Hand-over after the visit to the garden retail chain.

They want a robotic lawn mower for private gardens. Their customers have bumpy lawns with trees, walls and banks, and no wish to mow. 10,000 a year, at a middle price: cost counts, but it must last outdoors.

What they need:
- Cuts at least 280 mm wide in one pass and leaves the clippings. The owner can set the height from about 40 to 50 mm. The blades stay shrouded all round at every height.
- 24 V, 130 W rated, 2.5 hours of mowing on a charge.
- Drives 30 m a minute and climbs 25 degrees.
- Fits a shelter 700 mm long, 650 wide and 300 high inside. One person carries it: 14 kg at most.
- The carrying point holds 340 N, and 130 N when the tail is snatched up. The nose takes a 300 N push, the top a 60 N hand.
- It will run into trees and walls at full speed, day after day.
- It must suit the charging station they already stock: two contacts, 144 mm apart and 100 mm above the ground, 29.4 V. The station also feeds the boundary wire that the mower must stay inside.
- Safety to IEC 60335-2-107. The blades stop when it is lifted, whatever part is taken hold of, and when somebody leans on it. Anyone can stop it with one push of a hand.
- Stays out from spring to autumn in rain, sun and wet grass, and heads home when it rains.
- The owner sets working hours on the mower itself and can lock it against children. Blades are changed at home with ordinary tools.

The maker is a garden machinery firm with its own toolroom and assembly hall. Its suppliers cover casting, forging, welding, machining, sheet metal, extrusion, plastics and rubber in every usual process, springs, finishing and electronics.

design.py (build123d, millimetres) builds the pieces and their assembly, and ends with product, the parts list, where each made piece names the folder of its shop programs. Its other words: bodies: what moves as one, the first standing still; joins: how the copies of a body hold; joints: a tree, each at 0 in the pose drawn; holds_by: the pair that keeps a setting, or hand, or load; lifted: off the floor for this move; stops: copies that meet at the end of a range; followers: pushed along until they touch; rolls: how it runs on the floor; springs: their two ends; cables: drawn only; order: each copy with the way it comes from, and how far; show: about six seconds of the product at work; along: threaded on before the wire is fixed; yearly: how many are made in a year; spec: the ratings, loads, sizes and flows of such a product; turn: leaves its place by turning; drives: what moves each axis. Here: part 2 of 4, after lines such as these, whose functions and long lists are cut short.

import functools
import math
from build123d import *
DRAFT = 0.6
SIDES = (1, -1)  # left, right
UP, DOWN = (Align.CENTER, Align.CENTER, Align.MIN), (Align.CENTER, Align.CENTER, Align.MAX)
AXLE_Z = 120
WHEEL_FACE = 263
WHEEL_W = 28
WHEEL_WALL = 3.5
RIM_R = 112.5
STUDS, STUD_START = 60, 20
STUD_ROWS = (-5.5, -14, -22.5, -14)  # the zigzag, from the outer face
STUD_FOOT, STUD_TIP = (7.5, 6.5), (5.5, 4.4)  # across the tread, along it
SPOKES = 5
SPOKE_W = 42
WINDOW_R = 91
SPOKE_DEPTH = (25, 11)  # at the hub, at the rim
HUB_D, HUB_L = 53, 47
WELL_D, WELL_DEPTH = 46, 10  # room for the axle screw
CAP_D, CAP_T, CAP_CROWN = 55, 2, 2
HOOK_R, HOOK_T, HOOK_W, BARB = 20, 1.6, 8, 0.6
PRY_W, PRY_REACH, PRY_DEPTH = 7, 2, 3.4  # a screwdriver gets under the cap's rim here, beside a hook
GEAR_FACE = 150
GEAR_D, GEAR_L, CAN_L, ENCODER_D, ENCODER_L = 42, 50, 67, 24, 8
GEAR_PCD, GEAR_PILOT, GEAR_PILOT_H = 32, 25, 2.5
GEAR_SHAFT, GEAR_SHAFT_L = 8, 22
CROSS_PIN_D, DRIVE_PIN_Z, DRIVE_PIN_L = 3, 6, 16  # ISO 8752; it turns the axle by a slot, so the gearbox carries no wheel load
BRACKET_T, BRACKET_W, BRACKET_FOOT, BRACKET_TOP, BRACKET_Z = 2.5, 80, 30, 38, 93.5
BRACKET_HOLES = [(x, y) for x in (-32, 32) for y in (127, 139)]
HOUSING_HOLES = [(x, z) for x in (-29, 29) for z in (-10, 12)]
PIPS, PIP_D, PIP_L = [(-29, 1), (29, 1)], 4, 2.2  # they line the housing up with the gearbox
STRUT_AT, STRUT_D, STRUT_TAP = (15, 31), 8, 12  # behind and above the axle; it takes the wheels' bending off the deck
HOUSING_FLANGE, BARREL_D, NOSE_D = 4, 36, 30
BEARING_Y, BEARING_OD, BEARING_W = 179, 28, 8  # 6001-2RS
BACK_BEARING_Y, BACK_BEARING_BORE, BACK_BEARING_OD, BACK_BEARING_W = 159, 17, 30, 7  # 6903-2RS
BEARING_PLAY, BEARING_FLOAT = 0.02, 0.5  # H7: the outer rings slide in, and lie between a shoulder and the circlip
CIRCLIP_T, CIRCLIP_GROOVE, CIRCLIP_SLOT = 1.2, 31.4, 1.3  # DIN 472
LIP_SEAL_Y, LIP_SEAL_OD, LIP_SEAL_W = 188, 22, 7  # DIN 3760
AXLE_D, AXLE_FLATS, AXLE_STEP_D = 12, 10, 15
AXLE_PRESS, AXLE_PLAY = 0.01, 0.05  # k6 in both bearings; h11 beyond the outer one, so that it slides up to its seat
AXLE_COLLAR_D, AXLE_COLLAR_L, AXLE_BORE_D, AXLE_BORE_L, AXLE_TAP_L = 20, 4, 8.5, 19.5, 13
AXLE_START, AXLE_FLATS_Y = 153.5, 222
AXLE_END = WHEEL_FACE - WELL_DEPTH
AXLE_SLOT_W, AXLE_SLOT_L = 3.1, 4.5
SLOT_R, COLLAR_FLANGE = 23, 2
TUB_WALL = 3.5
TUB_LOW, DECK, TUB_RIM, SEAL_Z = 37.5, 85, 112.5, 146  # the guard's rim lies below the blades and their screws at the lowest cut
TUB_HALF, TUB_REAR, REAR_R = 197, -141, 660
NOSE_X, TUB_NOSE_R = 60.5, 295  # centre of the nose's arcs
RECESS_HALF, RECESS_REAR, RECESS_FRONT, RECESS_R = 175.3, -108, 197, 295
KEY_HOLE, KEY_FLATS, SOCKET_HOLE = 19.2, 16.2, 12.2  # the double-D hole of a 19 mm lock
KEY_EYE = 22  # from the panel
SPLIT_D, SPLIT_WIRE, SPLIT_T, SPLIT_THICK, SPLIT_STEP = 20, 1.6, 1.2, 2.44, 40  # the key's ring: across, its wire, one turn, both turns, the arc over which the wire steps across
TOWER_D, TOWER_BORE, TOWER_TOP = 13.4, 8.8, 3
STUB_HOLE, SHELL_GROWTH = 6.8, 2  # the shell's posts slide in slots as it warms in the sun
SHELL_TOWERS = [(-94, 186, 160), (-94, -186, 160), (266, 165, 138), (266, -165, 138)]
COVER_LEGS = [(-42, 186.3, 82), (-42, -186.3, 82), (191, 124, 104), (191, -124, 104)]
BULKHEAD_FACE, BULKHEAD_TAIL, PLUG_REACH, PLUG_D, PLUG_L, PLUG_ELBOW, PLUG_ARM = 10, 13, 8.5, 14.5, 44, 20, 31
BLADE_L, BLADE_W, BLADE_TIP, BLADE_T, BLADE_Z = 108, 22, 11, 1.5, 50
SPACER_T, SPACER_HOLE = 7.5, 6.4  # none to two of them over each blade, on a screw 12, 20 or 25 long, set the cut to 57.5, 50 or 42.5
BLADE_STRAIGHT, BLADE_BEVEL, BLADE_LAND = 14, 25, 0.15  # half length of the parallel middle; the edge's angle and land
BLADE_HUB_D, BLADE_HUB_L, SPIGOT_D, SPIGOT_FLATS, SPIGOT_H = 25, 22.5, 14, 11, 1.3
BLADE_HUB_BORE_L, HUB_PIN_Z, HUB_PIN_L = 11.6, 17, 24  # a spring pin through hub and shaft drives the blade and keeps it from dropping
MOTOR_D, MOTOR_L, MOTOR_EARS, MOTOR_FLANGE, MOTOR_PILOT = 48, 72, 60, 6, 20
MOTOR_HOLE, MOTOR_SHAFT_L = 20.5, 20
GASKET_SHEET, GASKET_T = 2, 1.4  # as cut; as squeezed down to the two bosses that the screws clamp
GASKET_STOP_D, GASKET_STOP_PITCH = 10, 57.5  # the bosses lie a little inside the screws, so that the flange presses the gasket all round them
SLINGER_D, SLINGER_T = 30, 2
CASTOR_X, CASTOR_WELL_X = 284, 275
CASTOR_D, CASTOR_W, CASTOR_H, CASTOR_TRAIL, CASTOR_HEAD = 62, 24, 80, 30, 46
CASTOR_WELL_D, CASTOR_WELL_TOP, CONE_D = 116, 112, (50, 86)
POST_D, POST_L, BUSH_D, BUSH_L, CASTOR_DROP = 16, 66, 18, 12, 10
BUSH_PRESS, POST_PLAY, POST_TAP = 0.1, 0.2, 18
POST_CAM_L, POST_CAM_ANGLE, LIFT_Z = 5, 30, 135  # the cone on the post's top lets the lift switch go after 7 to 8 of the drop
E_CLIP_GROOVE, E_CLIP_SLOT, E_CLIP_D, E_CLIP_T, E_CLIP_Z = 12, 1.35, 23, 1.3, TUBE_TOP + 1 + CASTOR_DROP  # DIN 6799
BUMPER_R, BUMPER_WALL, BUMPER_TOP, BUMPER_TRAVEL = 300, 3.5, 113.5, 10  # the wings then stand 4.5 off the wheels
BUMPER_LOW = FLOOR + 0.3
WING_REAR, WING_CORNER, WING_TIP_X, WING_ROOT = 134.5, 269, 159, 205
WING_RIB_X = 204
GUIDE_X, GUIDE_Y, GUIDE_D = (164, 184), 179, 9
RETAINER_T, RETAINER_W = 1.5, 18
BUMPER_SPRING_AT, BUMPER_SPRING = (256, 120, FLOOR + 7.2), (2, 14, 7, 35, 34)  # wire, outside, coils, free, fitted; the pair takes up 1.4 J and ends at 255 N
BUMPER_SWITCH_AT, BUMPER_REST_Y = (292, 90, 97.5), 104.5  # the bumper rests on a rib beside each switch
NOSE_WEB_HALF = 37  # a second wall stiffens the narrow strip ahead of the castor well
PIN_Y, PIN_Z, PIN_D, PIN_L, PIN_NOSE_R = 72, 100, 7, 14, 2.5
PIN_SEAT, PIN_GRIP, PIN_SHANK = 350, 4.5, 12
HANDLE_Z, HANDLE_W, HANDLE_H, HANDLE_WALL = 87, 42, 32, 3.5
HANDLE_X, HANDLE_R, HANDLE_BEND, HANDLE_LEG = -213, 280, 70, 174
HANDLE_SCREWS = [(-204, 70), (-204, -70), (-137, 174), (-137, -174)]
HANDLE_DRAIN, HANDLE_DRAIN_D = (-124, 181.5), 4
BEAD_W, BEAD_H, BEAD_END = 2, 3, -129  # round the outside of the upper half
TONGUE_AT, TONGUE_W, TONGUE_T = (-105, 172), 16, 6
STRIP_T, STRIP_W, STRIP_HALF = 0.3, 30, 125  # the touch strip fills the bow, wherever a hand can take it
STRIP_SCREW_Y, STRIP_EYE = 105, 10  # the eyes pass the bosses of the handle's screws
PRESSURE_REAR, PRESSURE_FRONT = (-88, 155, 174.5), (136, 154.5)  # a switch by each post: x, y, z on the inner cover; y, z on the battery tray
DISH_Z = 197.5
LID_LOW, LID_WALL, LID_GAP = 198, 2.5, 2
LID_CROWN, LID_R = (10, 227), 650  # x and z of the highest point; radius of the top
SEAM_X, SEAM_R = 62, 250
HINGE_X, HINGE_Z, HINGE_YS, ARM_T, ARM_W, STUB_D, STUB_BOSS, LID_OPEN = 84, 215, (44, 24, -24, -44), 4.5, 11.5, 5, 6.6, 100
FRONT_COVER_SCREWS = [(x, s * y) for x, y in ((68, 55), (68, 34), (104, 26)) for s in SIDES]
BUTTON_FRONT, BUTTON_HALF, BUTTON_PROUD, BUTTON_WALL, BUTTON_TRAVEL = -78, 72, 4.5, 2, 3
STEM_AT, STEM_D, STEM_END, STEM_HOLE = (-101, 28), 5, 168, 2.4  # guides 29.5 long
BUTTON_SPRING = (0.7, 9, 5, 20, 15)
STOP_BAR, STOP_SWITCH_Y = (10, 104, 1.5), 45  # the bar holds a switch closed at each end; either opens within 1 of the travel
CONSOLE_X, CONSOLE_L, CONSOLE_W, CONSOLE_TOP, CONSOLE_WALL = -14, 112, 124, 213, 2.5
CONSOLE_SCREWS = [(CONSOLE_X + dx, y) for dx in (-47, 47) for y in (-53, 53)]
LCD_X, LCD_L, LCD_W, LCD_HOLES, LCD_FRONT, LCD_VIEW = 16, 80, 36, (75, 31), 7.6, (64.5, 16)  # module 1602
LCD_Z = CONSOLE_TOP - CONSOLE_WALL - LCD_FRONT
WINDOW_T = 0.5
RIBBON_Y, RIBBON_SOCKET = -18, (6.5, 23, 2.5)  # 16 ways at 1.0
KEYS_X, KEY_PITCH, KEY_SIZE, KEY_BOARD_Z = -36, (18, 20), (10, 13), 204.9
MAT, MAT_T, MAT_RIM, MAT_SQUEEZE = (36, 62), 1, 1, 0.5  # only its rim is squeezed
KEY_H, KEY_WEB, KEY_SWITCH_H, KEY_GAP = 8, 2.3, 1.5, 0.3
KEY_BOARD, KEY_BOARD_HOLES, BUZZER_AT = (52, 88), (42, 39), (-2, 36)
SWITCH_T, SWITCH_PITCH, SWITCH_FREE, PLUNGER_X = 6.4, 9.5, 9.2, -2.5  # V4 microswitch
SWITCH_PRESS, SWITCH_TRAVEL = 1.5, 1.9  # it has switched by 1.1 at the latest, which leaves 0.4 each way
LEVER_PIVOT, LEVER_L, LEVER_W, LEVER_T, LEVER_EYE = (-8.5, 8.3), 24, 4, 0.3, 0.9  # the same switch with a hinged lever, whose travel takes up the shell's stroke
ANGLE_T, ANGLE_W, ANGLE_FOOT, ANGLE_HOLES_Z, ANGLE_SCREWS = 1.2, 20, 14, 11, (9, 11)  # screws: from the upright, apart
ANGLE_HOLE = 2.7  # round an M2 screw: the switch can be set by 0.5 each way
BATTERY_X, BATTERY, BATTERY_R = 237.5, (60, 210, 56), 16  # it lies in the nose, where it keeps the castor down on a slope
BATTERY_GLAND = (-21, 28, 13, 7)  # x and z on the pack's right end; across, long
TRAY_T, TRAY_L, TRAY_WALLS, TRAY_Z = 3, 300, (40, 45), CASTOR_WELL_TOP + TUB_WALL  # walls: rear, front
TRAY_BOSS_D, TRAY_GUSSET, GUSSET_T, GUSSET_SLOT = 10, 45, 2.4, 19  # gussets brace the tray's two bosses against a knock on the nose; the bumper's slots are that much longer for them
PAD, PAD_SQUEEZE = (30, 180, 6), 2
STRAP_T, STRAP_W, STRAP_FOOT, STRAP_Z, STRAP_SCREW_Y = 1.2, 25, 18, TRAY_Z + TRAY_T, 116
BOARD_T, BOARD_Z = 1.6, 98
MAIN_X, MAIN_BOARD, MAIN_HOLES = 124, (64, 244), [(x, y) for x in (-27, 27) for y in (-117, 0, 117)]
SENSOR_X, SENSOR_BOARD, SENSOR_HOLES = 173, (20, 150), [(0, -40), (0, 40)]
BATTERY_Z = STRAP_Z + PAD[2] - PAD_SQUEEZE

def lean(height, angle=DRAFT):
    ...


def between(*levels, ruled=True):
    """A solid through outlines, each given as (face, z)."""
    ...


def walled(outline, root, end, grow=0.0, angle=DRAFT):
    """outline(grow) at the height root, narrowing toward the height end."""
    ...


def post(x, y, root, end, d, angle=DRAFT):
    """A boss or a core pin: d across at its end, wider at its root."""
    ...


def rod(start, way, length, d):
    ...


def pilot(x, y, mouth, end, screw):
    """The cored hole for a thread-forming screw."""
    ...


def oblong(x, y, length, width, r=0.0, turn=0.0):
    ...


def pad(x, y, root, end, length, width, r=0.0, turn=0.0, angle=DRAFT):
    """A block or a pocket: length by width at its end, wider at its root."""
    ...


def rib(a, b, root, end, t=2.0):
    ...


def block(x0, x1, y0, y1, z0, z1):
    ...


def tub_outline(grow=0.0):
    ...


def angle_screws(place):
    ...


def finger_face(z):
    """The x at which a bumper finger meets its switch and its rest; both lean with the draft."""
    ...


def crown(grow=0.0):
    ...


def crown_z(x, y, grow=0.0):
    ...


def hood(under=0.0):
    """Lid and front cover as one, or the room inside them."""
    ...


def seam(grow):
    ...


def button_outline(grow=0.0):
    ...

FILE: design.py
def make_front_cover():
    with BuildPart() as cover:
        add(hood() - seam(LID_GAP / 2))
        add(hood(LID_WALL), mode=Mode.SUBTRACT)
        add([post(x, y, crown_z(x, y, -1.2), DISH_Z, 6) for x, y in FRONT_COVER_SCREWS])
        add([pilot(x, y, DISH_Z, crown_z(x, y, -LID_WALL), 2.9) for x, y in FRONT_COVER_SCREWS], mode=Mode.SUBTRACT)
        add([(pad(SEAM_X, y, LID_CROWN[1], HINGE_Z, 20, ARM_T + 1.5) & seam(LID_GAP / 2 + 0.7)) - crown(-1.5) for y in HINGE_YS], mode=Mode.SUBTRACT)  # the arms swing past here
        keepers = [y + math.copysign(ARM_T / 2 + 2.3, y) for y in HINGE_YS]
        add([pad(HINGE_X, y, crown_z(HINGE_X, y, -1.2), HINGE_Z + STUB_D / 2 + 0.3, 8, 2.4) for y in keepers])  # keep the lid's stubs in their cradles
    return cover.part


def make_stop_button():
    low, w, seat = DISH_Z + BUTTON_TRAVEL, BUTTON_WALL, DISH_Z + BUTTON_SPRING[4]
    with BuildPart() as button:
        add(walled(button_outline, low, low + 32, 0, 1) & crown(BUTTON_PROUD))
        fillet(button.faces().filter_by(GeomType.SPHERE)[0].edges(), 2.8)
        add(walled(button_outline, low - 1, low + 32, -w, 1) & crown(BUTTON_PROUD - w - 0.3), mode=Mode.SUBTRACT)
        for s in SIDES:
            x, y = STEM_AT[0], s * STEM_AT[1]
            top = crown_z(x, y, BUTTON_PROUD - 1.2)
            add([post(x, y, top, STEM_END, STEM_D), *[pad(x, y, top, seat, 10, 1.5, turn=a) for a in (0, 90)]])
            add(pilot(x, y, STEM_END, STEM_END + 12, 2.2), mode=Mode.SUBTRACT)
    return button.part


def make_stop_bar():
    return plate(*STOP_BAR, 2, [(0, s * STEM_AT[1]) for s in SIDES], STEM_HOLE)


# Bumper

def bumper_outline(grow=0.0):
    tip_y = math.sqrt(BUMPER_R**2 - (WING_TIP_X - NOSE_X) ** 2)
    wing = [(WING_TIP_X, tip_y), (WING_REAR, WING_CORNER), (WING_REAR, WING_ROOT)]
    with BuildSketch() as sketch:
        with BuildLine():
            for s in SIDES:
                Polyline(*[(x, s * y) for x, y in wing])
            ThreePointArc((WING_TIP_X, tip_y), (NOSE_X + BUMPER_R, 0), (WING_TIP_X, -tip_y))
            Line((WING_REAR, WING_ROOT), (WING_REAR, -WING_ROOT))
        make_face()
        fillet(sketch.vertices().filter_by(lambda v: abs(v.Y) > WING_ROOT + 1), 4)
        if grow:
            offset(amount=grow)
    return sketch.face()


def lead_in(x, y, z, way, width):
    """The wedge that takes the lower edge off a rib whose face, at x, looks that way along X."""
    with BuildPart() as wedge:
        with BuildSketch(Plane.XZ.shift_origin((x, 0, z)).offset(-y)):
            Polygon(*[(way * a, b) for a, b in ((-2, -1), (1, -1), (1, 5))][::way], align=None)
        extrude(amount=width / 2, both=True)
    return wedge.part


def make_bumper():
    w, low, under = BUMPER_WALL, BUMPER_LOW, BUMPER_TOP - BUMPER_WALL
    inside = lambda y: NOSE_X + math.sqrt((BUMPER_R - 2.2) ** 2 - y * y)
    with BuildPart() as bumper:
        add(walled(bumper_outline, low, BUMPER_TOP, 0, 1))
        fillet(bumper.edges().group_by(Axis.Z)[-1], 1.5)
        add(walled(bumper_outline, low - 1, under, -w + 0.02, 1), mode=Mode.SUBTRACT)
        for s in SIDES:
            root = TUB_HALF + 4
            add(rib((WING_RIB_X, s * root), (WING_RIB_X, s * 261.5), under + 1, low, 1.8))
            add(rib((WING_REAR + 1.5, s * (WING_ROOT + 0.8)), (WING_REAR + 9, s * (WING_ROOT + 0.8)), under + 0.5, low, 2))
            add(rib((WING_REAR + 9, s * (WING_ROOT + 2.6)), (WING_REAR + 9, s * (root - 1.6)), under + 1.5, low, 2))
            add(rib((WING_REAR + 9, s * root), (inside(root) + 0.3, s * root), under + 0.7, low, 2.2))
            add(rib((WING_REAR + 9.3, s * (WING_ROOT + 1.5)), (WING_RIB_X, s * 259), under + 1.2, low, 1.8))
            x, y = BUMPER_SPRING_AT[0] + BUMPER_SPRING[4], s * BUMPER_SPRING_AT[1]
            half = BUMPER_SPRING[1] / 2
            add([rib((x + 1.3, y - half), (x + 1.3, y + half), under + 1, low, 2.4), rib((x + 1.2, y), (inside(y), y), under + 1, low, 1.8), rib((x - 21, y), (x + 1, y), under + 1, BUMPER_SPRING_AT[2] + half + 0.4, 1.8)])  # spring seat and keeper
            add(lead_in(x, y, low, -1, 2 * half + 2), mode=Mode.SUBTRACT)
            end, near, far = BUMPER_SWITCH_AT[2] - 2.5, s * (BUMPER_SWITCH_AT[1] - 6), s * (BUMPER_REST_Y + 2.5)
            x = finger_face(end)
            add([rib((x - 1.2, near), (x - 1.2, far), under + 1, end, 2.4), *[rib((x - 8, s * y), (x - 1, s * y), under + 1, end + 3, 1.8) for y in (BUMPER_SWITCH_AT[1], BUMPER_REST_Y)]])  # finger that holds the switch closed
            add(lead_in(x, (near + far) / 2, end, 1, abs(far - near) + 2), mode=Mode.SUBTRACT)
            add(block(PIN_SEAT - PIN_GRIP, PIN_SEAT - 2.5, s * PIN_Y - 5.5, s * PIN_Y + 5.5, PIN_Z - 6, under + 1).fuse(block(PIN_SEAT - 3, PIN_SEAT - 0.8, s * (PIN_Y - 5.5), s * (PIN_Y + 2), PIN_Z - 6, under + 1)))
        well, across = CASTOR_WELL_X + BUMPER_TRAVEL, CASTOR_WELL_D + 2 * TUB_WALL + 2
        web = post(well, 0, under + 1, low, across + 5) & pad(well + across / 2, 0, under + 1, low, across / 2, 2 * NOSE_WEB_HALF + 2)
        add(web.fuse(*[rib((well + 45, y), (inside(y), y), under + 1, low, 2.4) for y in (NOSE_WEB_HALF, -NOSE_WEB_HALF)]) - post(well, 0, low - 1, under + 2, across + 0.2))
        # the inner edge clears the sealed wall and the castor well
        with BuildSketch(Plane.XY.offset(low - 1)):
            with BuildLine():
                half = [(160, 168), (WING_REAR + 7.5, TUB_HALF + 2), (WING_REAR + 7.5, WING_ROOT - 0.5), (100, WING_ROOT - 0.5)]
                edge = Polyline(*half, *[(x, -y) for x, y in half[::-1]])
                ThreePointArc(edge @ 0, (246, 0), edge @ 1)
            make_face()
            with Locations((well - 25, 0)):
                SlotCenterToCenter(50, across)
            with Locations(*[((sum(GUIDE_X) + BUMPER_TRAVEL - 0.8) / 2, s * (GUIDE_Y - 0.3)) for s in SIDES]):  # their outer sides guide; the inner ones leave room for warmth
                RectangleRounded(GUIDE_X[1] - GUIDE_X[0] + BUMPER_TRAVEL + GUIDE_D + 0.9, GUIDE_D + 1.2, GUIDE_D / 2)
            with Locations(*[(x + BUMPER_TRAVEL / 2, y) for x, y, _ in SHELL_TOWERS[2:]]):
                SlotCenterToCenter(BUMPER_TRAVEL + 2, TOWER_D + SHELL_GROWTH + 2.4)
            with Locations(*[(x + BUMPER_TRAVEL / 2, y) for x, y, _ in COVER_LEGS[2:]]):
                SlotCenterToCenter(BUMPER_TRAVEL + 2, 18)
            with Locations(*[(BATTERY_X + BUMPER_TRAVEL / 2, s * STRAP_SCREW_Y) for s in SIDES]):
                SlotCenterToCenter(BUMPER_TRAVEL + GUSSET_SLOT, TRAY_BOSS_D + 3)
        extrude(amount=30, mode=Mode.SUBTRACT)
        add([rod((PIN_SEAT - 8, s * PIN_Y, PIN_Z), (1, 0, 0), 12, 4.2) for s in SIDES], mode=Mode.SUBTRACT)
        add([rod((PIN_SEAT, s * PIN_Y, PIN_Z), (1, 0, 0), 5, PIN_D + 0.4) for s in SIDES], mode=Mode.SUBTRACT)
        add(rod((NOSE_X + BUMPER_R - 5, 0, PIN_Z + 1), (1, 0, 0), 6, 4), mode=Mode.SUBTRACT)
    return bumper.part


# Handle

def handle_path():
    """One big arc across the back, a bend at each side, and legs that run into the tub."""
    centre = HANDLE_X + HANDLE_R
    turn = math.asin((HANDLE_LEG - HANDLE_BEND) / (HANDLE_R - HANDLE_BEND))
    joint, knee = (centre - HANDLE_R * math.cos(turn), HANDLE_R * math.sin(turn)), centre - (HANDLE_R - HANDLE_BEND) * math.cos(turn)
    with BuildLine() as path:
        Line((knee + 25, -HANDLE_LEG), (knee, -HANDLE_LEG))
        RadiusArc((knee, -HANDLE_LEG), (joint[0], -joint[1]), HANDLE_BEND)
        ThreePointArc((joint[0], -joint[1]), (HANDLE_X, 0), joint)
        RadiusArc(joint, (knee, HANDLE_LEG), HANDLE_BEND)
        Line((knee, HANDLE_LEG), (knee + 25, HANDLE_LEG))
    return path.wire()


def grip(side, under=0.0, height=None):
    """The upper (1) or lower (-1) half of the loop about z = 0, or the room inside it."""
    path, half, high = handle_path(), HANDLE_W / 2 - under, height or HANDLE_H / 2 - under
    start = path @ 0
    with BuildPart() as loop:
        with BuildSketch(Plane.YZ.offset(start.X).shift_origin(start)) as section:
            Polygon(*[(-half, 0), (half, 0), (half - lean(high, 3), side * high), (lean(high, 3) - half, side * high)][::side], align=None)
            if not height:
                fillet(section.vertices().group_by(Axis.Y)[-1 if side > 0 else 0], 13.5 - under)
        sweep(path=path)
    return loop.part


def tub_room(side, grow, angle):
    """What the tub takes off the legs of a handle half."""
    return between((tub_outline(grow - lean(1, angle)), -side), (tub_outline(grow + lean(20, angle)), side * 20))


def handle_half(side):
    with BuildPart() as half:
        add(grip(side) - tub_room(side, 0.2, DRAFT))
        add(grip(side, HANDLE_WALL) - tub_room(side, HANDLE_WALL + 0.2, DRAFT), mode=Mode.SUBTRACT)
    return half.part


def handle_bead():
    path, edge = handle_path(), -HANDLE_W / 2
    with BuildPart() as bead:
        with BuildSketch(Plane.YZ.offset((path @ 0).X).shift_origin(path @ 0)):
            Polygon((edge - BEAD_W, 0), (edge + 1, 0), (edge + 1, BEAD_H + 1), (edge - BEAD_W + 0.2, BEAD_H), align=None)
        sweep(path=path)
        split(bisect_by=Plane.YZ.offset(BEAD_END), keep=Keep.BOTTOM)
    return bead.part


def make_upper_handle():
    with BuildPart() as handle:
        add([handle_half(1), handle_bead()])
        add([post(x, y, HANDLE_H / 2 - 1.5, -1.5, 8.4) for x, y in HANDLE_SCREWS])
        add([pilot(x, y, -1.5, 13, 4.2) for x, y in HANDLE_SCREWS], mode=Mode.SUBTRACT)
        add(pad(TONGUE_AT[0] - 15, TONGUE_AT[1], -1, 6, 14, 8, angle=3), mode=Mode.SUBTRACT)  # way for the touch lead
    return handle.part


def make_lower_handle():
    low, x = -HANDLE_H / 2, TONGUE_AT[0]
    with BuildPart() as handle:
        add(handle_half(-1))
        add([post(x, y, low + 1.5, -1.5, 12.6) for x, y in HANDLE_SCREWS])
        for s in SIDES:
            y = s * TONGUE_AT[1]
            add(pad(x - 7.5, y, 0, -TONGUE_T, 24, TONGUE_W - 0.2, 3) & tub_room(-1, HANDLE_WALL / 2, DRAFT))
            add([rib((x - 27.5, y + d * 5), (x - 12, y + d * 5), low + 1.5, 0, 2.4) - tub_room(-1, HANDLE_WALL / 3, DRAFT) for d in SIDES])
            add([pad(x - 3.2, y, 1, -3, 17, 9.4, 1), rod((x, y, -TONGUE_T), (0, 0, 1), 4, 4.6)], mode=Mode.SUBTRACT)
        add([post(x, y, low - 1, -4.5, 8.4) for x, y in HANDLE_SCREWS], mode=Mode.SUBTRACT)
        add([rod((x, y, -5), (0, 0, 1), 4, 4.6) for x, y in HANDLE_SCREWS], mode=Mode.SUBTRACT)
        add([rod((HANDLE_DRAIN[0], s * HANDLE_DRAIN[1], low), (0, 0, 1), HANDLE_WALL + 2, HANDLE_DRAIN_D) for s in SIDES], mode=Mode.SUBTRACT)
        add([post(x, y, low + 1.5, 0, 6.4) for x, y in strip_screws()])
        add([pilot(x, y, 0, -13, 2.9) for x, y in strip_screws()], mode=Mode.SUBTRACT)
    return handle.part


def strip_screws():
    y = STRIP_SCREW_Y
    return [(HANDLE_X + HANDLE_R - math.sqrt(HANDLE_R**2 - y * y), s * y) for s in SIDES]

# Wheel: its outer face lies on z = 0

def window_outline(grow=0.0):
    """Between the spoke on +Y and the next."""
    step, half = 360 / SPOKES, SPOKE_W / 2 - grow
    with BuildSketch() as sketch:
        Circle(WINDOW_R + grow)
        for turn, side in ((0, -1), (step, 1)):
            with Locations(Rot(0, 0, turn) * Pos(side * (half + 100), 0)):
                Rectangle(200, 400, mode=Mode.INTERSECT)
        fillet(sketch.vertices(), 1 + max(grow, 0))
    return sketch.face()


@functools.cache
def spoke_room(rise=0.0):
    """The ring that the spokes' walls and ribs keep within."""
    hub, (deep, shallow) = HUB_D / 2, [rise - depth for depth in SPOKE_DEPTH]
    with BuildPart() as room:
        with BuildSketch(Plane.XZ):
            Polygon((hub - 1, rise - 2.5), (hub - 1, deep), (hub + 8, deep), (WINDOW_R - 3, shallow), (RIM_R - 2, shallow), (RIM_R - 2, rise - 2.5), align=None)
        revolve(axis=Axis.Z)
    return room.part


def make_wheel():
    w, mid, floor = WHEEL_WALL, -WHEEL_W / 2, -WELL_DEPTH - WHEEL_WALL
    hub, boss_end, turns = HUB_D / 2, AXLE_FLATS_Y - WHEEL_FACE, [k * 360 / SPOKES for k in range(SPOKES)]
    with BuildPart() as wheel:
        # face, rim and hub
        with BuildSketch(Plane.XZ) as section:
            Polygon((0, floor), (WELL_D / 2 - 0.2, floor), (WELL_D / 2 + 0.2, -HUB_L), (hub - 0.2, -HUB_L), (hub + 0.25, -w - CAP_T), (hub + 4.5, -w - CAP_T), (hub + 5.5, -w), (RIM_R - w - 0.4, -w), (RIM_R - w, -WHEEL_W),
                    (RIM_R - lean(mid), -WHEEL_W), (RIM_R, mid), (RIM_R - lean(mid), 0), (CAP_D / 2 + 0.5, 0), (CAP_D / 2 + 0.4, -CAP_T), (WELL_D / 2, -CAP_T), (WELL_D / 2 - 0.2, -WELL_DEPTH), (0, -WELL_DEPTH), align=None)
            chamfer(section.vertices().group_by(Axis.Y)[-1].sort_by(Axis.X)[-1], 0.8)
        revolve(axis=Axis.Z)
        # spokes: a wall round each window and a rib down the middle, all deepest at the hub
        webs = [walled(window_outline, -0.5, -WHEEL_W, 3.1), rib((0, hub - 2), (0, RIM_R - 1), -0.5, -WHEEL_W, 1.8)]
        add([web.rotate(Axis.Z, a) & spoke_room() for web in webs for a in turns])
        add([walled(window_outline, 1, -WHEEL_W, 0).rotate(Axis.Z, a) for a in turns], mode=Mode.SUBTRACT)
        add([rib((0, hub - 1), (0, hub + 2.5), -w, 3 - HUB_L, 2.4).rotate(Axis.Z, a) for a in turns])
        # boss on the axle's two flats
        add([post(0, 0, floor + 1, boss_end, AXLE_D + 7), *[rib((8, 0), (hub - 2, 0), floor + 1, boss_end, 2).rotate(Axis.Z, a) for a in (45, 135, 225, 315)]])
        with BuildSketch():
            Circle(AXLE_D / 2 + 0.1)
            Rectangle(AXLE_FLATS + 0.15, 2 * AXLE_D, mode=Mode.INTERSECT)
        extrude(amount=-HUB_L, mode=Mode.SUBTRACT)
        add([block(s * (HOOK_R - 3.4), s * (HOOK_R + 0.05), -HOOK_W / 2 - 0.4, HOOK_W / 2 + 0.4, floor - 1, 0) for s in SIDES], mode=Mode.SUBTRACT)  # for the cap's hooks
        add(pad(CAP_D / 2 + 0.3, 0, 1, -PRY_DEPTH, 2 * PRY_REACH + 0.6, PRY_W, 0.8, angle=2), mode=Mode.SUBTRACT)
        # studs
        stud = between((oblong(0, 0, *STUD_FOOT, 2.4), RIM_R - 1), (oblong(0, 0, *STUD_TIP, 1.6), AXLE_Z + 0.3)) & Solid.make_sphere(20, Plane((0, 0, AXLE_Z - 20), x_dir=(0, 0, -1), z_dir=(1, 0, 0)))
        add([Rot(0, 0, STUD_START + k * 360 / STUDS) * Pos(0, 0, STUD_ROWS[k % len(STUD_ROWS)]) * Rot(0, 90, 0) * stud for k in range(STUDS)])
    return wheel.part


def make_hub_cap():
    r, catch = CAP_D / 2, -WELL_DEPTH - WHEEL_WALL
    with BuildPart() as cap:
        with BuildSketch(Plane.XZ):
            with BuildLine():
                TangentArc((0, CAP_CROWN), (r - 0.8, 0.5), tangent=(1, 0))
                Polyline((r - 0.8, 0.5), (r - 0.05, -0.2), (r, -CAP_T), (HOOK_R - 3, -CAP_T), (HOOK_R - 5, -1.2))
                TangentArc((0, CAP_CROWN - 2.7), (HOOK_R - 5, -1.2), tangent=(1, 0))
                Line((0, CAP_CROWN), (0, CAP_CROWN - 2.7))
            make_face()
        revolve(axis=Axis.Z)
        for s in SIDES:
            with BuildSketch(Plane.XZ):
                Polygon(*[(s * x, z) for x, z in ((HOOK_R - HOOK_T - 0.2, -0.5), (HOOK_R - HOOK_T, catch - 3), (HOOK_R - 0.6, catch - 3), (HOOK_R + BARB, catch - 0.9), (HOOK_R + BARB, catch - 0.5), (HOOK_R, catch), (HOOK_R, -0.5))][::s], align=None)  # ramped both ways, so the cap can be prised off
            extrude(amount=HOOK_W / 2, both=True)
    return cap.part


# Wheel drive: Z runs outward along the axle from the gearbox's face, Y is up

def gear_holes():
    return [(GEAR_PCD / 2 * math.cos(a), GEAR_PCD / 2 * math.sin(a)) for a in (math.radians(45 + 90 * k) for k in range(4))]


def bent(points, t, width):
    """A strip along X with square bends of inner radius t; the points (y, z) are its middle line."""
    with BuildPart() as strip:
        with BuildLine(Plane.YZ) as path:
            FilletPolyline(*points, radius=1.5 * t)
        with BuildSketch(Plane(path.wire() @ 0, x_dir=(1, 0, 0), z_dir=path.wire() % 0)):
            Rectangle(width, t)
        sweep(path=path.wire())
    return strip.part


def bracket_holes():
    """For the bearing housing, and for the strut on either side, as one bracket serves both wheels."""
    return HOUSING_HOLES + [(s * STRUT_AT[0], STRUT_AT[1]) for s in SIDES]


def make_strut():
    """Tapped M4 at both ends."""
    r, drilled = STRUT_D / 2, STRUT_TAP + 3
    end = [(0, drilled + 0.6), (1.65, drilled), (1.65, STRUT_TAP), (2, STRUT_TAP), (2, 0), (r, 0)]
    with BuildPart() as strut:
        with BuildSketch(Plane.XZ):
            Polygon(*end, *[(x, 2 * GEAR_FACE - z) for x, z in end[::-1]], align=None)
        revolve(axis=Axis.Z)
    return strut.part


def make_motor_bracket():
    t, foot = BRACKET_T, BRACKET_Z - AXLE_Z
    with BuildPart() as bracket:
        add(bent([(BRACKET_TOP, t / 2), (foot + t / 2, t / 2), (foot + t / 2, -BRACKET_FOOT)], t, BRACKET_W))
        fillet([*bracket.edges().filter_by(Axis.Z).group_by(Axis.Y)[-1], *bracket.edges().filter_by(Axis.Y).group_by(Axis.Z)[0]], 8)
        add([rod((x, y, 0), (0, 0, 1), t, d) for holes, d in (([(0, 0)], GEAR_PILOT + 0.1), (gear_holes(), 4.3), (bracket_holes(), 4.5), (PIPS, PIP_D + 0.1)) for x, y in holes], mode=Mode.SUBTRACT)
        add([rod((x, foot, y - GEAR_FACE), (0, 1, 0), t, 4.5) for x, y in BRACKET_HOLES], mode=Mode.SUBTRACT)
    return bracket.part


def make_bearing_housing(stock=0.0):
    """With stock, as it is moulded: its two bearing seats are then bored, and the groove is cut."""
    foot, seat, back, lip, wall = BRACKET_T, BEARING_Y - GEAR_FACE, BACK_BEARING_Y - GEAR_FACE, LIP_SEAL_Y - GEAR_FACE, RECESS_HALF - GEAR_FACE
    bore, back_bore, barrel, end = (BEARING_OD + BEARING_PLAY) / 2, (BACK_BEARING_OD + BEARING_PLAY) / 2, BARREL_D / 2, lip + LIP_SEAL_W
    mouth, back_end = foot + 2.8, back + BACK_BEARING_W + BEARING_FLOAT
    with BuildPart() as housing:
        add(pad(0, 1, foot, foot + HOUSING_FLANGE, 70, 36, 6, angle=1))
        with BuildSketch(Plane.XZ):
            Polygon((0, foot), (23.6, foot), (23.4, foot + 6), (barrel + 0.2, foot + 6), (barrel - 0.12, lip + 1.5), (NOSE_D / 2 + 0.1, lip + 2.5), (NOSE_D / 2, end), (0, end), align=None)
        revolve(axis=Axis.Z)
        add([rib((barrel - 1, 0), (SLOT_R - 0.5, 0), foot + 5, wall - COLLAR_FLANGE, 2).rotate(Axis.Z, a) for a in range(30, 360, 60)])  # they back the rubber collar
        for x, y in PIPS:
            pip = rod((x, y, foot - PIP_L), (0, 0, 1), PIP_L + 1, PIP_D)
            add(pip.chamfer(0.5, None, pip.edges().sort_by(Axis.Z)[:1]))
        with BuildSketch(Plane.XZ):
            Polygon((0, foot), (20.5, foot), (20.4, mouth), (back_bore + 0.5, mouth), (back_bore - stock, mouth + 0.5 + stock), (back_bore - stock * 1.5, back_end), (bore + 0.45, back_end),
                    (bore + 0.3, seat - 0.6), (bore - stock, seat + stock * 2), (bore - stock * 1.3, seat + BEARING_W),
                    (LIP_SEAL_OD / 2 - 1, seat + BEARING_W), (LIP_SEAL_OD / 2 - 1, lip), (LIP_SEAL_OD / 2, lip), (LIP_SEAL_OD / 2, end - 0.6), (LIP_SEAL_OD / 2 + 0.4, end), (0, end), align=None)
        revolve(axis=Axis.Z, mode=Mode.SUBTRACT)
        if not stock:
            add(rod((0, 0, back), (0, 0, -1), CIRCLIP_SLOT, CIRCLIP_GROOVE), mode=Mode.SUBTRACT)
        add([rod((x, y, foot), (0, 0, 1), HOUSING_FLANGE, 4.4) for x, y in HOUSING_HOLES], mode=Mode.SUBTRACT)
    return housing.part


def make_axle_collar():
    wall, top = RECESS_HALF - GEAR_FACE, SEAL_Z - AXLE_Z
    with BuildPart() as collar:
        for r, rise, z, t in ((SLOT_R + 0.5, top, wall, 3.4), (SLOT_R + 3, top - 3, wall - COLLAR_FLANGE, COLLAR_FLANGE)):
            with BuildSketch(Plane.XY.offset(z)):
                with BuildLine():
                    ThreePointArc((-r, 0), (0, -r), (r, 0))
                    Polyline((r, 0), (r + lean(rise, 3), rise), (-r - lean(rise, 3), rise), (-r, 0))
                make_face()
                Circle(BARREL_D / 2 - 0.4, mode=Mode.SUBTRACT)
            extrude(amount=t)
    return collar.part


def axle_profile():
    """Radius and length from the motor's end: slotted journal, collar, shoulder, outer journal."""
    back, collar = (BACK_BEARING_BORE + AXLE_PRESS) / 2, BACK_BEARING_Y + BACK_BEARING_W - AXLE_START
    seat, r, shoulder, end = (AXLE_D + AXLE_PRESS) / 2, (AXLE_D - AXLE_PLAY) / 2, BEARING_Y - AXLE_START, AXLE_END - AXLE_START
    return [(back - 0.5, 0), (back, 0.5), (back, collar), (AXLE_COLLAR_D / 2, collar), (AXLE_COLLAR_D / 2, collar + AXLE_COLLAR_L), (AXLE_STEP_D / 2, shoulder - 1), (AXLE_STEP_D / 2, shoulder),
            (seat, shoulder), (seat, shoulder + BEARING_W), (r, shoulder + BEARING_W + 1), (r, end - 0.8), (r - 0.8, end)]


def make_axle():
    end = AXLE_END - AXLE_START
    tapped = end - AXLE_TAP_L
    with BuildPart() as axle:
        with BuildSketch(Plane.XZ):
            Polygon((AXLE_BORE_D / 2 + 0.4, 0), *axle_profile(), (3, end), (3, tapped), (2.5, tapped), (2.5, tapped - 4), (0, tapped - 4.9), (0, AXLE_BORE_L + lean(AXLE_BORE_D / 2, 20)), (AXLE_BORE_D / 2, AXLE_BORE_L), (AXLE_BORE_D / 2, 0.4), align=None)
        revolve(axis=Axis.Z)
        add([block(s * AXLE_FLATS / 2, s * AXLE_D, -AXLE_D, AXLE_D, AXLE_FLATS_Y - AXLE_START, end) for s in SIDES], mode=Mode.SUBTRACT)
        add(block(-AXLE_COLLAR_D, AXLE_COLLAR_D, -AXLE_SLOT_W / 2, AXLE_SLOT_W / 2, 0, AXLE_SLOT_L), mode=Mode.SUBTRACT)
    return axle.part


def make_gearbox():
    with BuildPart() as box:
        Cylinder(GEAR_D / 2, GEAR_L, align=DOWN)
        chamfer(box.edges().filter_by(GeomType.CIRCLE), 0.4)
        Cylinder(GEAR_PILOT / 2, GEAR_PILOT_H, align=UP)
        add([rod((x, y, 0), (0, 0, -1), 8, 4) for x, y in gear_holes()], mode=Mode.SUBTRACT)
        Cylinder(GEAR_SHAFT / 2 + 0.1, 16, mode=Mode.SUBTRACT)
    return box.part


def make_wheel_motor():
    with BuildPart() as motor:
        with Locations((0, 0, -GEAR_L)):
            Cylinder(GEAR_D / 2 - 0.1, CAN_L, align=DOWN)
        fillet(motor.edges().group_by(Axis.Z)[0], 1.2)
        with Locations((0, 0, -GEAR_L - CAN_L)):
            Cylinder(ENCODER_D / 2, ENCODER_L, align=DOWN)  # cap over the magnet and its two Hall sensors
            with GridLocations(27.6, 0, 2, 1):
                Box(0.5, 3.8, 6, align=DOWN)  # terminals
    return motor.part


def drilled_shaft(start, end, hole):
    with BuildPart() as shaft:
        add(rod((0, 0, start), (0, 0, 1), end - start, GEAR_SHAFT))
        chamfer(shaft.edges().group_by(Axis.Z)[-1], 0.4)
        add(rod((-GEAR_SHAFT, 0, hole), (1, 0, 0), 2 * GEAR_SHAFT, CROSS_PIN_D), mode=Mode.SUBTRACT)
    return shaft.part


def make_gearbox_shaft():
    return drilled_shaft(-8, GEAR_SHAFT_L, DRIVE_PIN_Z)


def make_lip_seal():
    """As sold, its rubber case is 0.2 over the bore and its lip 0.3 under the shaft."""
    r, h, w = (AXLE_D - 0.3) / 2, (LIP_SEAL_OD - AXLE_D + 0.5) / 2, LIP_SEAL_W
    ring = [(0.93, 0), (1, 0.1), (1, 0.9), (0.93, 1), (0.76, 1), (0.72, 0.95), (0.72, 0.28)]
    lip = [(0.3, 0.28), (0.25, 0.42), (0.3, 0.56), (0.3, 0.76), (0.36, 0.8), (0.36, 0.88), (0.3, 0.95), (0.23, 0.95), (0, 0.72), (0.205, 0.28), (0.22, 0)]
    with BuildPart() as seal:
        with BuildSketch(Plane.XZ):
            Polygon(*[(r + a * h, b * w) for a, b in ring], *[(r + a * w, b * w) for a, b in lip], align=None)
        revolve(axis=Axis.Z)
    return seal.part


# Cutting units

def motor_flange(grow=0.0):
    r, ear, reach = MOTOR_D / 2 + grow, 6 + grow, MOTOR_EARS / 2
    c = (r - ear) / reach
    s = math.sqrt(1 - c * c)
    with BuildSketch() as sketch:
        with BuildLine():
            for k in SIDES:
                ThreePointArc((k * r * s, -r * c), (k * r, 0), (k * r * s, r * c))
                ThreePointArc((-ear * s, k * (reach + ear * c)), (0, k * (reach + ear)), (ear * s, k * (reach + ear * c)))
                for j in SIDES:
                    Line((k * r * s, j * r * c), (k * ear * s, j * (reach + ear * c)))
        make_face()
    return sketch.face()


def make_blade_motor():
    with BuildPart() as motor:
        extrude(motor_flange(), MOTOR_FLANGE, dir=(0, 0, 1))
        Cylinder(MOTOR_D / 2 - 0.5, MOTOR_L, align=UP)
        fillet(motor.edges().group_by(Axis.Z)[-1], 2)
        Cylinder(MOTOR_PILOT / 2, 3.5, align=DOWN)
        with Locations((0, 0, MOTOR_L)):
            Cylinder(9, 2, align=UP)  # rear bearing
            with GridLocations(0, 30, 1, 2):
                Box(4.8, 0.5, 4, align=UP)  # terminals
        add([rod((0, s * MOTOR_EARS / 2, 0), (0, 0, 1), MOTOR_FLANGE, 4) for s in SIDES], mode=Mode.SUBTRACT)
        Cylinder(GEAR_SHAFT / 2 + 0.1, 24, mode=Mode.SUBTRACT)
    return motor.part


def make_blade_motor_shaft():
    return drilled_shaft(-12, MOTOR_SHAFT_L, MOTOR_Z - HUB_Z - HUB_PIN_Z)


def make_motor_gasket():
    with BuildPart() as gasket:
        with BuildSketch():
            add(motor_flange(1.5))
            Circle(MOTOR_PILOT / 2 + 0.2, mode=Mode.SUBTRACT)
            with GridLocations(0, GASKET_STOP_PITCH, 1, 2):
                Circle(GASKET_STOP_D / 2 + 0.2, mode=Mode.SUBTRACT)
        extrude(amount=GASKET_SHEET)
    return gasket.part


def make_slinger():
    return ring(GEAR_SHAFT - 0.6, SLINGER_D, SLINGER_T)


def make_blade_hub():
    """The spacer, or the blade itself, lies on z = 0."""
    r = BLADE_HUB_D / 2
    with BuildPart() as hub:
        with BuildSketch(Plane.XZ):
            Polygon((3, -SPIGOT_H), (SPIGOT_D / 2, -SPIGOT_H), (SPIGOT_D / 2, 0), (r, 0), (r, BLADE_HUB_L - 1), (r - 1, BLADE_HUB_L), (GEAR_SHAFT / 2, BLADE_HUB_L),
                    (GEAR_SHAFT / 2, BLADE_HUB_L - BLADE_HUB_BORE_L), (3.9, BLADE_HUB_L - BLADE_HUB_BORE_L), (3.9, BLADE_HUB_L - BLADE_HUB_BORE_L - 0.8), (3, BLADE_HUB_L - BLADE_HUB_BORE_L - 1.13), align=None)
        revolve(axis=Axis.Z)
        add([block(-r, r, s * SPIGOT_FLATS / 2, s * r, -SPIGOT_H, 0) for s in SIDES], mode=Mode.SUBTRACT)
        add(rod((-r, 0, HUB_PIN_Z), (1, 0, 0), 2 * r, CROSS_PIN_D), mode=Mode.SUBTRACT)
    return hub.part


def spigot_outline():
    with BuildSketch() as spigot:
        Circle(SPIGOT_D / 2)
        Rectangle(BLADE_W, SPIGOT_FLATS, mode=Mode.INTERSECT)
    return spigot.face()


def make_blade_spacer():
    """It takes the spigot of the hub, or of another spacer, and has the same spigot below z = 0."""
    with BuildPart() as spacer:
        Cylinder(BLADE_HUB_D / 2, SPACER_T, align=UP)
        extrude(spigot_outline(), SPIGOT_H, dir=(0, 0, -1))
        extrude(blade_eye().moved(Pos(0, 0, SPACER_T)), BLADE_T, dir=(0, 0, -1), mode=Mode.SUBTRACT)
        Cylinder(SPACER_HOLE / 2, 3 * SPACER_T, mode=Mode.SUBTRACT)
    return spacer.part


def blade_corners():
    half = [(BLADE_STRAIGHT, -BLADE_W / 2), (BLADE_L / 2, -BLADE_TIP / 2), (BLADE_L / 2, BLADE_TIP / 2), (BLADE_STRAIGHT, BLADE_W / 2)]
    return half + [(-x, -y) for x, y in half]


def blade_edges():
    """The two leading edges, drawn on past the blade; the metal lies to their left."""
    a, b = (Vector(p) for p in blade_corners()[:2])
    return [[tuple(p * s)[:2] for p in (a - (b - a) * 0.7, b + (b - a) * 0.1)] for s in SIDES]


def blade_eye():
    with BuildSketch() as eye:
        Circle(SPIGOT_D / 2 + 0.1)
        Rectangle(BLADE_W, SPIGOT_FLATS + 0.15, mode=Mode.INTERSECT)
    return eye.face()


def make_blade():
    with BuildPart() as blade:
        with BuildSketch() as outline:
            Polygon(*blade_corners(), align=None)
            fillet(outline.vertices().filter_by(lambda v: abs(v.X) > BLADE_L / 2 - 1), 1)
            add(blade_eye(), mode=Mode.SUBTRACT)
        extrude(amount=BLADE_T)
        for a, b in blade_edges():
            way = Vector(b) - Vector(a)
            with BuildSketch(Plane(a, x_dir=Vector(0, 0, 1).cross(way), z_dir=way)):
                Polygon((-0.2, BLADE_LAND - lean(0.2, BLADE_BEVEL)), (5, BLADE_LAND + lean(5, BLADE_BEVEL)), (-0.2, 4), align=None)
            extrude(amount=way.length, mode=Mode.SUBTRACT)
    return blade.part


# Castor: the top of its head lies on z = 0, and its wheel trails toward +X

def make_castor_head():
    with BuildPart() as head:
        Cylinder(CASTOR_HEAD / 2 - 1, 4, align=DOWN)
        fillet(head.edges().sort_by(Axis.Z)[-1], 2)
        Cylinder(6, 8.4, align=DOWN)
        with Locations((0, 0, -6.4)):
            Cylinder(9, 2.5, align=DOWN)  # the king pin's riveted end
        fillet(head.edges().sort_by(Axis.Z)[0], 1.8)
        Cylinder(5, 15, align=UP)  # M10 stem
        chamfer(head.edges().sort_by(Axis.Z)[-1], 1)
    return head.part


def make_castor_fork():
    top, axle, gap = -4.2, CASTOR_D / 2 - CASTOR_H, CASTOR_W + 6
    with BuildPart() as fork:
        with Locations((0, 0, top)):
            Cylinder(CASTOR_HEAD / 2, 8, align=DOWN)
        fillet(fork.edges().sort_by(Axis.Z)[-1], 3)
        with Locations((0, 0, top - 2)):
            Cylinder(CASTOR_HEAD / 2 - 2, 8, align=DOWN, mode=Mode.SUBTRACT)
        for s in SIDES:
            with BuildSketch(Plane.XZ.offset(s * (gap + 2) / 2)):
                Polygon((-14, top - 1), (-14, top - 10), (CASTOR_TRAIL - 6, axle - 5), (CASTOR_TRAIL + 7.5, axle + 2), (14, top - 1), align=None)
                with Locations((CASTOR_TRAIL, axle)):
                    Circle(8)
            extrude(amount=1, both=True)
            add(rod((CASTOR_TRAIL, s * (gap / 2 + 1), axle), (0, s, 0), 3.5, 11))  # axle heads
        add(rod((CASTOR_TRAIL, -gap / 2, axle), (0, 1, 0), gap, 6))
        Cylinder(6.1, 14, mode=Mode.SUBTRACT)
    return fork.part


def make_castor_wheel():
    with BuildPart() as wheel:
        with Locations(Location((CASTOR_TRAIL, 0, CASTOR_D / 2 - CASTOR_H), (90, 0, 0))):
            Cylinder(CASTOR_D / 2, CASTOR_W)
            fillet(wheel.edges().filter_by(GeomType.CIRCLE), 5)
            Cylinder(CASTOR_D * 0.35, CASTOR_W, mode=Mode.SUBTRACT)
            Cylinder(CASTOR_D * 0.35, CASTOR_W / 2)  # web
            Cylinder(7, CASTOR_W + 5.6)
            Cylinder(3.1, CASTOR_W + 6, mode=Mode.SUBTRACT)
    return wheel.part


def make_castor_post():
    r, groove = (POST_D - POST_PLAY) / 2, E_CLIP_Z - CASTOR_H
    with BuildPart() as piece:
        with BuildSketch(Plane.XZ):
            Polygon((5, 0), (r, 0), (r, POST_L - POST_CAM_L), (r - lean(POST_CAM_L, POST_CAM_ANGLE), POST_L), (0, POST_L), (0, POST_TAP + 6.5), (4.25, POST_TAP + 5), (4.25, POST_TAP), (5, POST_TAP), align=None)
            with Locations((E_CLIP_GROOVE / 2, groove)):
                Rectangle(r, E_CLIP_SLOT, align=Align.MIN, mode=Mode.SUBTRACT)
        revolve(axis=Axis.Z)
    return piece.part


def make_flanged_bush():
    with BuildPart() as bush:
        with Locations((0, 0, 1 - BUSH_L)):
            Cylinder(BUSH_D / 2, BUSH_L, align=UP)
        chamfer(bush.edges().filter_by(GeomType.CIRCLE).sort_by(Axis.Z)[0], 0.8, lean(0.8, 30), reference=bush.faces().filter_by(GeomType.CYLINDER)[0])
        Cylinder(12, 1, align=UP)
        Cylinder(POST_D / 2, 3 * BUSH_L, mode=Mode.SUBTRACT)
        rims = bush.edges().filter_by(GeomType.CIRCLE).group_by(Axis.Z)[-1].sort_by(SortBy.RADIUS)
        chamfer(rims[0], 0.3)
        fillet(rims[-1], 0.2)
    return bush.part


# Small made pieces

def make_charging_pin():
    with BuildPart() as pin:
        Cylinder(PIN_D / 2, PIN_L, align=UP)
        fillet(pin.edges().sort_by(Axis.Z)[-1], PIN_NOSE_R)
        Cylinder(2, PIN_SHANK, align=DOWN)  # M4
        chamfer(pin.edges().sort_by(Axis.Z)[0], 0.5)
    return pin.part


def make_bumper_retainer():
    with BuildPart() as plate:
        with BuildSketch():
            RectangleRounded(GUIDE_X[1] - GUIDE_X[0] + RETAINER_W, RETAINER_W, 4)
            with GridLocations(GUIDE_X[1] - GUIDE_X[0], 0, 2, 1):
                Circle(2.3, mode=Mode.SUBTRACT)
        extrude(amount=RETAINER_T)
    return plate.part


def make_switch_bracket():
    t = ANGLE_T
    with BuildPart() as bracket:
        add(bent([(ANGLE_FOOT, t / 2), (t / 2, t / 2), (t / 2, ANGLE_HOLES_Z + 4)], t, ANGLE_W).rotate(Axis.Z, 90))
        fillet([*bracket.edges().filter_by(Axis.X).group_by(Axis.Z)[-1], *bracket.edges().filter_by(Axis.Z).group_by(Axis.X)[0]], 2)
        add([rod((0, s * SWITCH_PITCH / 2, ANGLE_HOLES_Z), (-1, 0, 0), t, ANGLE_HOLE) for s in SIDES], mode=Mode.SUBTRACT)
        add([rod(p, (0, 0, 1), t, 3.2) for p in angle_screws(Location())], mode=Mode.SUBTRACT)
    return bracket.part


def tray_line():
    t, (lip, guard) = TRAY_T, TRAY_WALLS
    half = BATTERY[0] / 2 + 0.5 + t / 2
    return [(-half, lip), (-half, t / 2), (half, t / 2), (half, guard)]


def tray_switch_holes():
    """x and z, in the front wall."""
    return [(s * PRESSURE_FRONT[0] + d * SWITCH_PITCH / 2, PRESSURE_FRONT[1] - TRAY_Z) for s in SIDES for d in SIDES]


def make_battery_tray():
    """Its length lies along X; its front wall shields the cells from a knock on the nose, and carries a pressure switch out to each front post."""
    with BuildPart() as tray:
        add(bent(tray_line(), TRAY_T, TRAY_L))
        fillet(tray.edges().filter_by(Axis.Y).filter_by(lambda e: e.center().Z > TRAY_WALLS[0] - 1), 5)
        add([rod((s * STRAP_SCREW_Y, 0, 0), (0, 0, 1), TRAY_T, 5) for s in SIDES], mode=Mode.SUBTRACT)
        add([rod((x, 0, z), (0, 1, 0), BATTERY[0], ANGLE_HOLE) for x, z in tray_switch_holes()], mode=Mode.SUBTRACT)
    return tray.part


def strap_line():
    t = STRAP_T
    leg, top = BATTERY[1] / 2 + 1.2 + t / 2, BATTERY_Z + BATTERY[2] - STRAP_Z + t / 2
    half = [(leg + STRAP_FOOT, t / 2), (leg, t / 2), (leg, top)]
    return half + [(-y, z) for y, z in half[::-1]]


def make_battery_strap():
    with BuildPart() as strap:
        add(bent(strap_line(), STRAP_T, STRAP_W))
        fillet(strap.edges().filter_by(Axis.Z).filter_by(lambda e: abs(e.center().Y) > STRAP_SCREW_Y), 3)
        add([rod((0, s * STRAP_SCREW_Y, 0), (0, 0, 1), STRAP_T, 4.6) for s in SIDES], mode=Mode.SUBTRACT)
    return strap.part


def make_battery_pad():
    return plate(*PAD, 5)


def touch_outline():
    with BuildSketch() as sketch:
        with BuildLine():
            reach = math.degrees(math.asin(STRIP_HALF / HANDLE_R))
            arc = CenterArc((HANDLE_X + HANDLE_R, 0), HANDLE_R, 180 - reach, 2 * reach)
        SlotArc(arc, STRIP_W)
        with Locations(*strip_screws()):
            Circle(1.6, mode=Mode.SUBTRACT)
        with Locations(*HANDLE_SCREWS[:2]):
            Circle(STRIP_EYE / 2, mode=Mode.SUBTRACT)
    return sketch.face()


def make_touch_strip():
    with BuildPart() as strip:
        extrude(touch_outline(), STRIP_T, dir=(0, 0, 1))
    return strip.part


# Console

def grid(x, steps, counts=(2, 2)):
    return [(x + (i - (counts[0] - 1) / 2) * steps[0], (j - (counts[1] - 1) / 2) * steps[1]) for i in range(counts[0]) for j in range(counts[1])]


def key_board_holes(x=0.0):
    return grid(x, KEY_BOARD_HOLES, (2, 3))


def make_console():
    w, under = CONSOLE_WALL, CONSOLE_TOP - CONSOLE_WALL
    with BuildPart() as console:
        add(pad(CONSOLE_X, 0, DISH_Z, CONSOLE_TOP, CONSOLE_L - 1, CONSOLE_W - 1, 6, angle=2))
        fillet(console.edges().group_by(Axis.Z)[-1], 2.5)
        add(pad(CONSOLE_X, 0, DISH_Z - 1, under, CONSOLE_L - 0.8 - 2 * w, CONSOLE_W - 0.8 - 2 * w, 3.6, angle=2), mode=Mode.SUBTRACT)
        for holes, end, d, screw in ((CONSOLE_SCREWS, DISH_Z, 6, 2.9), (grid(LCD_X, LCD_HOLES[::-1]), LCD_Z, 4.6, 2.2), (key_board_holes(KEYS_X), KEY_BOARD_Z + BOARD_T, 4.6, 2.2)):
            add([post(x, y, under + 1, end, d) for x, y in holes])
            add([pilot(x, y, end, under + 1.5, screw) for x, y in holes], mode=Mode.SUBTRACT)
        add(pad(LCD_X, 0, CONSOLE_TOP + 1, under, LCD_VIEW[1], LCD_VIEW[0], 1), mode=Mode.SUBTRACT)
        add(pad(LCD_X, 0, CONSOLE_TOP + 1, CONSOLE_TOP - WINDOW_T, LCD_VIEW[1] + 8.4, LCD_VIEW[0] + 8.4, 3.2), mode=Mode.SUBTRACT)
        add([pad(x, y, CONSOLE_TOP + 1, under, KEY_SIZE[0] + 0.7, KEY_SIZE[1] + 0.7, 2.8) for x, y in grid(KEYS_X, KEY_PITCH, (2, 3))], mode=Mode.SUBTRACT)
    return console.part


def make_display_window():
    return plate(LCD_VIEW[1] + 8, LCD_VIEW[0] + 8, WINDOW_T, 3)


def make_key_mat():
    """Its sheet lies on the key board, at z = 0. Each key stands on a thin conical web, clear of the console and of its switch; only the rim touches the console."""
    room, (length, width), web = CONSOLE_TOP - CONSOLE_WALL - KEY_BOARD_Z - BOARD_T, KEY_SIZE, KEY_WEB
    with BuildPart() as mat:
        add(pad(0, 0, 0, room + MAT_SQUEEZE, *MAT, 3, angle=1))
        add(pad(0, 0, room + 1, MAT_T, MAT[0] - 2 * MAT_RIM, MAT[1] - 2 * MAT_RIM, 2, angle=1), mode=Mode.SUBTRACT)
        for x, y in grid(0, KEY_PITCH, (2, 3)):
            key = lambda grow: oblong(x, y, length + 2 * grow, width + 2 * grow, 2.5 + grow)
            add(between((key(web), MAT_T), (key(0), MAT_T + web), (key(-0.1), KEY_H)))
            add(between((key(web - 0.7), 0), (key(web - 0.8), MAT_T), (key(-0.6), MAT_T + web - 0.2)), mode=Mode.SUBTRACT)
            add(post(x, y, MAT_T + web, KEY_SWITCH_H + KEY_GAP, 3.5, 2))
    return mat.part


def plate(length, width, t, r, holes=(), d=0.0):
    with BuildPart() as piece:
        with BuildSketch():
            RectangleRounded(length, width, r)
            for hole in holes:
                with Locations(hole):
                    Circle(d / 2, mode=Mode.SUBTRACT)
        extrude(amount=t)
    return piece.part


def make_main_board():
    return plate(*MAIN_BOARD, BOARD_T, 3, MAIN_HOLES, 3.2)


def make_wire_sensor_board():
    return plate(*SENSOR_BOARD, BOARD_T, 3, SENSOR_HOLES, 3.2)

def make_key_board():
    return plate(*KEY_BOARD, BOARD_T, 3, key_board_holes(), 2.7)


def make_display_board():
    with BuildPart() as board:
        Box(LCD_W, LCD_L, BOARD_T, align=DOWN)
        with Locations(*grid(0, LCD_HOLES[::-1])):
            Hole(1.25)
        with Locations((2, -16, -BOARD_T), (2, 16, -BOARD_T)):
            Cylinder(8, 2, align=DOWN)  # bare chips under drops of epoxy
        with Locations(((RIBBON_SOCKET[0] - LCD_W) / 2 + 2, RIBBON_Y, -BOARD_T)):
            Box(*RIBBON_SOCKET, align=DOWN)  # its mouth faces the key board's
    return board.part


def make_display_glass():
    with BuildPart() as glass:
        Box(24.3, 71.3, LCD_FRONT, align=UP)
        with Locations((0, 0, LCD_FRONT)):
            Box(LCD_VIEW[1], LCD_VIEW[0], 0.5, align=DOWN, mode=Mode.SUBTRACT)
    return glass.part


# Bought units

def make_battery():
    """Three bundles of seven cells lie end to end in its sealed case."""
    x, z, d, length = BATTERY_GLAND
    with BuildPart() as pack:
        Box(*BATTERY, align=UP)
        fillet(pack.edges().filter_by(Axis.Y), BATTERY_R)
        add(rod((x, -BATTERY[1] / 2, z), (0, -1, 0), length, d))
    return pack.part


def make_switch_case():
    """Its holes lie along X, its plunger points to +Y."""
    with BuildPart() as case:
        add(block(-9.9, 9.9, -2.9, 7.3, 0, SWITCH_T))
        chamfer(case.edges().filter_by(Axis.Z), 0.4)
        add([rod((s * SWITCH_PITCH / 2, 0, 0), (0, 0, 1), SWITCH_T, 2.35) for s in SIDES], mode=Mode.SUBTRACT)
        add(rod((PLUNGER_X, 7.3, SWITCH_T / 2), (0, -1, 0), 3.3, 2.1), mode=Mode.SUBTRACT)
        add([block(x - 0.25, x + 0.25, -9.3, -2.9, 1.6, 4.8) for x in (-8, 0.8, 8)])  # COM, NO, NC
    return case.part


def make_switch_plunger():
    with BuildPart() as plunger:
        add(rod((PLUNGER_X, 6.1, SWITCH_T / 2), (0, 1, 0), SWITCH_FREE - 6.1, 2))
        fillet(plunger.edges().group_by(Axis.Y)[-1], 0.4)
    return plunger.part


def make_lever_switch():
    """The microswitch's case, with two lugs and a pin for the lever."""
    x, y = LEVER_PIVOT
    with BuildPart() as case:
        add(make_switch_case())
        add([block(x - 1, x + 1, y - 2, y + 1, z, z + 1) for z in (0, SWITCH_T - 1)])
        add(rod((x, y, 0), (0, 0, 1), SWITCH_T, 1))
    return case.part


def make_switch_lever():
    """About its pivot."""
    with BuildPart() as lever:
        with BuildSketch():
            Circle(LEVER_EYE)
            with Locations((0, -LEVER_EYE)):
                Rectangle(LEVER_L, LEVER_T, align=Align.MIN)
            Circle(0.55, mode=Mode.SUBTRACT)
        extrude(amount=LEVER_W / 2, both=True)
        add(rod((PLUNGER_X - LEVER_PIVOT[0] - 0.25, -LEVER_EYE, 0), (0, -1, 0), SWITCH_TRAVEL, 1.2))
    return lever.part


def make_key_switch():
    with BuildPart() as lock:
        Cylinder(11.5, 5, align=UP)
        chamfer(lock.edges().sort_by(Axis.Z)[-1], 1.5)
        Cylinder(9.5, 22, align=DOWN)  # M19 x 1, with two flats
        add([block(-10, 10, s * (KEY_FLATS - 0.2) / 2, s * 10, -22, 0) for s in SIDES], mode=Mode.SUBTRACT)
        with Locations((0, 0, -22)):
            with GridLocations(0, 8, 1, 2):
                Box(4.8, 0.8, 6, align=DOWN)
        with Locations((0, 0, 5)):
            Cylinder(6.1, 14, align=DOWN, mode=Mode.SUBTRACT)
    return lock.part


def make_key():
    with BuildPart() as key:
        with Locations((0, 0, 5)):
            Cylinder(6, 13.9, align=DOWN)
        with BuildSketch(Plane.XZ):
            with Locations((0, 6)):
                Rectangle(8, 6)
            with Locations((0, 17)):
                RectangleRounded(21, 19, 6)
            with Locations((0, KEY_EYE)):
                Circle(2, mode=Mode.SUBTRACT)
        extrude(amount=1.3, both=True)
    return key.part


def make_split_ring():
    mean = (SPLIT_D - SPLIT_WIRE) / 2
    with BuildPart() as ring:
        for turn, start in ((0, SPLIT_STEP / 2 + 2), (1, SPLIT_STEP / 2)):
            with BuildSketch(Plane.XZ.rotated((0, 0, start))):
                with Locations((mean, SPLIT_T / 2 + turn * (SPLIT_THICK - SPLIT_T))):
                    RectangleRounded(SPLIT_WIRE, SPLIT_T, 0.3 * SPLIT_T)
            revolve(axis=Axis.Z, revolution_arc=358 - SPLIT_STEP)
        for k in range(7):  # the wire steps from the lower turn up to the upper one
            rise = (k / 6) ** 2 * (3 - k / 3)
            with BuildSketch(Plane.XZ.rotated((0, 0, (k / 6 - 0.5) * SPLIT_STEP))):
                with Locations((mean, SPLIT_T / 2 + rise * (SPLIT_THICK - SPLIT_T))):
                    RectangleRounded(SPLIT_WIRE, SPLIT_T, 0.3 * SPLIT_T)
        loft()
    return ring.part


def make_charging_socket():
    with BuildPart() as socket:
        Cylinder(7.5, 7, align=UP)
        chamfer(socket.edges().sort_by(Axis.Z)[-1], 0.8)
        Cylinder(6, 14, align=DOWN)  # M12 x 1
        with Locations((0, 0, 7)):
            Cylinder(3.15, 12, align=DOWN, mode=Mode.SUBTRACT)
        add(rod((0, 0, -5), (0, 0, 1), 9, 2.45))  # centre pin of a 5.5 x 2.5 socket
        with Locations((0, 0, -14)):
            with GridLocations(0, 6, 1, 2):
                Box(2.2, 0.4, 4.5, align=DOWN)
    return socket.part


def make_bulkhead_socket():
    """M12 socket, fitted from inside: its flange, with the ring that seals it, lies on z = 0, and its thread is M16 x 1.5."""
    face, tail = BULKHEAD_FACE, BULKHEAD_TAIL
    with BuildPart() as socket:
        with BuildSketch(Plane.XZ):
            Polygon((0, -tail), (4, -tail), (4, 4 - tail), (8, 4 - tail), (8, -3), (10, -3), (10, 0), (8, 0), (8, face - 0.4), (7.6, face), (6, face), (6, 1), (0, 1), align=None)
        revolve(axis=Axis.Z)
    return socket.part


def plug_tail(length):
    """A moulded plug's body and its bend relief, from z = 0."""
    with BuildPart() as body:
        with BuildSketch(Plane.XZ):
            Polygon((0, 0), (PLUG_D / 2, 0), (PLUG_D / 2, length - 12), (5, length), (0, length), align=None)
        revolve(axis=Axis.Z)
    return body.part
